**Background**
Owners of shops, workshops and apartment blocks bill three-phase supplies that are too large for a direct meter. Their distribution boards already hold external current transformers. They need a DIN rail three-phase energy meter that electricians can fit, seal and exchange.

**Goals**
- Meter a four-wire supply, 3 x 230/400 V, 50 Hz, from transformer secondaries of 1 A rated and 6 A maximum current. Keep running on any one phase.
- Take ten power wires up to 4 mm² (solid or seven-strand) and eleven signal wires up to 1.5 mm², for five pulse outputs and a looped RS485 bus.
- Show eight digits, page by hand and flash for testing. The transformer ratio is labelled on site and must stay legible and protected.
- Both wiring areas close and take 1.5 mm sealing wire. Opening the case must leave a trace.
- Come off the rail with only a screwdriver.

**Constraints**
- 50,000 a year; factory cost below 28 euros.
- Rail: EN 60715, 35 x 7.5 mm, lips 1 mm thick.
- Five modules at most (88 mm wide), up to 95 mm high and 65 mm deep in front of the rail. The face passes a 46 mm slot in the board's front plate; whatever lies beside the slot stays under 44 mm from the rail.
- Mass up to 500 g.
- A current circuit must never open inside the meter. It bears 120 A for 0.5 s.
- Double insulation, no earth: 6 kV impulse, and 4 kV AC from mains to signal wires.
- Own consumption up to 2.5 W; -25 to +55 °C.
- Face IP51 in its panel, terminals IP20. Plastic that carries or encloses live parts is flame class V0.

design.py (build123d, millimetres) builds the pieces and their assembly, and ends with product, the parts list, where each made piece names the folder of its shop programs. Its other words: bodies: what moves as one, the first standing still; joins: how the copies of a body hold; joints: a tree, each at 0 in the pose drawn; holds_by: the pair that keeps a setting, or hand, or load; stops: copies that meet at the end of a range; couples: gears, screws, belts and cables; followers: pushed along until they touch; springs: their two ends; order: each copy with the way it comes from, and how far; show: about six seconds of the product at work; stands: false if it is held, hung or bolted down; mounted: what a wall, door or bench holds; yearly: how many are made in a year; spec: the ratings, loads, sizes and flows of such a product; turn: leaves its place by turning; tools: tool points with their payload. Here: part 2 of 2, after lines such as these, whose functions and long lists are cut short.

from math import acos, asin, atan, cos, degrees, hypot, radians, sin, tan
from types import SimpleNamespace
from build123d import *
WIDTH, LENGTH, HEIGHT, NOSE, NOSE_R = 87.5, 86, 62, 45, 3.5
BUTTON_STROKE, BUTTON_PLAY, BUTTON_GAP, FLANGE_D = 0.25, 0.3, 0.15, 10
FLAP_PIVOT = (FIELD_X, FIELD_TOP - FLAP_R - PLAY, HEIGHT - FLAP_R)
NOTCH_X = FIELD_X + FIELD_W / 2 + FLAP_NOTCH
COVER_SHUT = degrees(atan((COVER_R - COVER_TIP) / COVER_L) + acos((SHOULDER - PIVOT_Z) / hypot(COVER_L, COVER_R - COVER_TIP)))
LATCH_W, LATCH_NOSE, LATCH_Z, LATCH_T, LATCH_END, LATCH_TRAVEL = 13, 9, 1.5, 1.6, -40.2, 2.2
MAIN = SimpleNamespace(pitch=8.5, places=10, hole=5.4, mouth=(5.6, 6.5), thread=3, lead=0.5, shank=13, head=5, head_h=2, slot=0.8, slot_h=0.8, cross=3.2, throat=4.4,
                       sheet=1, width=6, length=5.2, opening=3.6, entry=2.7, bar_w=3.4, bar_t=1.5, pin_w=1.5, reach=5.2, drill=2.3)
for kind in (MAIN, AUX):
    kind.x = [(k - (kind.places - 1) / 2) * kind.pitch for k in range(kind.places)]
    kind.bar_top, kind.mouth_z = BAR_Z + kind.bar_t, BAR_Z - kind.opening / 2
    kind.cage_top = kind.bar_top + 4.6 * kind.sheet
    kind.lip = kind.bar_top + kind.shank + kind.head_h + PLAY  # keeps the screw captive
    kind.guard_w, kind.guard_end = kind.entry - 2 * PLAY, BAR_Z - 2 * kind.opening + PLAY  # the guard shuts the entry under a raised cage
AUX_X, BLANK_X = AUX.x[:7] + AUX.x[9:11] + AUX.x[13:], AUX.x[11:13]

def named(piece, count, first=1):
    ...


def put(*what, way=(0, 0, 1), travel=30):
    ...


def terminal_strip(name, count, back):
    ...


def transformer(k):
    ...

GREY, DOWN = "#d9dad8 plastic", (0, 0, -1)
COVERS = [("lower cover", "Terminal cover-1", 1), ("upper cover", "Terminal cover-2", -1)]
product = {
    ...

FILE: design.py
    "order": [
        terminal_strip("Main", len(MAIN.x), 1), terminal_strip("Aux", len(AUX_X), -1), *[transformer(k) for k in (1, 2, 3)],
        {"group": "power", "steps": [
            {"put": ["Power board-1"]}, put("@Main"), put("@Aux"), *[put(f"@CT {k}") for k in (1, 2, 3)], put(*named("Primary loop", 3)), put(*named("Header", 2))]},
        {"group": "display", "steps": [
            {"put": ["Display board-1"]}, put(*named("Switch", 2), *named("Switch plunger", 2)), put(*named("Socket", 2), way=DOWN), put("LCD carrier-1"), put("LCD-1")]},
        {"group": "front", "steps": [
            {"put": ["Housing-1"]}, put("Window-1", way=DOWN, travel=40), put(*named("Light pipe", 2), *named("Button", 2), way=DOWN, travel=40),
            put("@display", way=DOWN, travel=40), put(*named("Board screw", 4, 3), way=DOWN, travel=40)]},
        {"put": ["Base-1"]}, put("Latch spring-1", way=DOWN), {"put": ["Rail latch-1"], "path": [[0, 25, 0], [0, 0, -15]]},
        put("@power"), put(*named("Board screw", 2), travel=45), put("@front"), put(*named("Blanking plug", 2)),
        {"put": ["Flap-1"], "turn": {"at": [NOTCH_X, *FLAP_PIVOT[1:]], "axis": [0, 1, 0], "angle": 15}, "path": [[-1.2, 0, 0.4], [0, 0, 30]]},
        put(*named("Terminal cover", 2)),  # each is hooked on one pivot and sprung over the other
        put("Seal label-1", way=(-1, 0, 0)),
    ],
    "show": [
        {"move": {"latch": LATCH_TRAVEL}, "seconds": 0.3}, {"move": {"latch": 0}, "seconds": 0.2},
        {"move": {f"Main screw {k}": 360 * MAIN.opening / MAIN.lead / 2 for k in range(1, MAIN.places + 1)}, "seconds": 1.2},
        {"move": {"flap": 90}, "seconds": 0.7}, {"move": {"flap": 0}, "seconds": 0.5},
        {"move": {name: COVER_SHUT for name, *_ in COVERS}, "seconds": 1.2}, {"light": True, "seconds": 0.7},
        {"move": {"button 1": BUTTON_STROKE}, "seconds": 0.3}, {"move": {"button 1": 0, "button 2": BUTTON_STROKE}, "seconds": 0.3}, {"move": {"button 2": 0}, "seconds": 0.3},
    ],
    "stands": False, "mounted": ["Base-1"],
    "spec": {
        "size": [WIDTH, LENGTH, HEIGHT], "mates": [["Base-1", "DIN foot"]],
        "swap": {"pull": [0, 0, 1], "grip": "Housing-1", "release": "latch", "live": False, "tools": True},  # it tilts out at the latch and lifts off its hooks
        "volts": 400, "amps": 6, "hz": 50, "bil_kv": 6,
        "ka": 0.12,  # borne for half a second; the meter breaks no current
        "watts": 2, "watts_lost": 2,
        "ip": 51,  # for the face in its panel; the terminals are IP20
    },
}
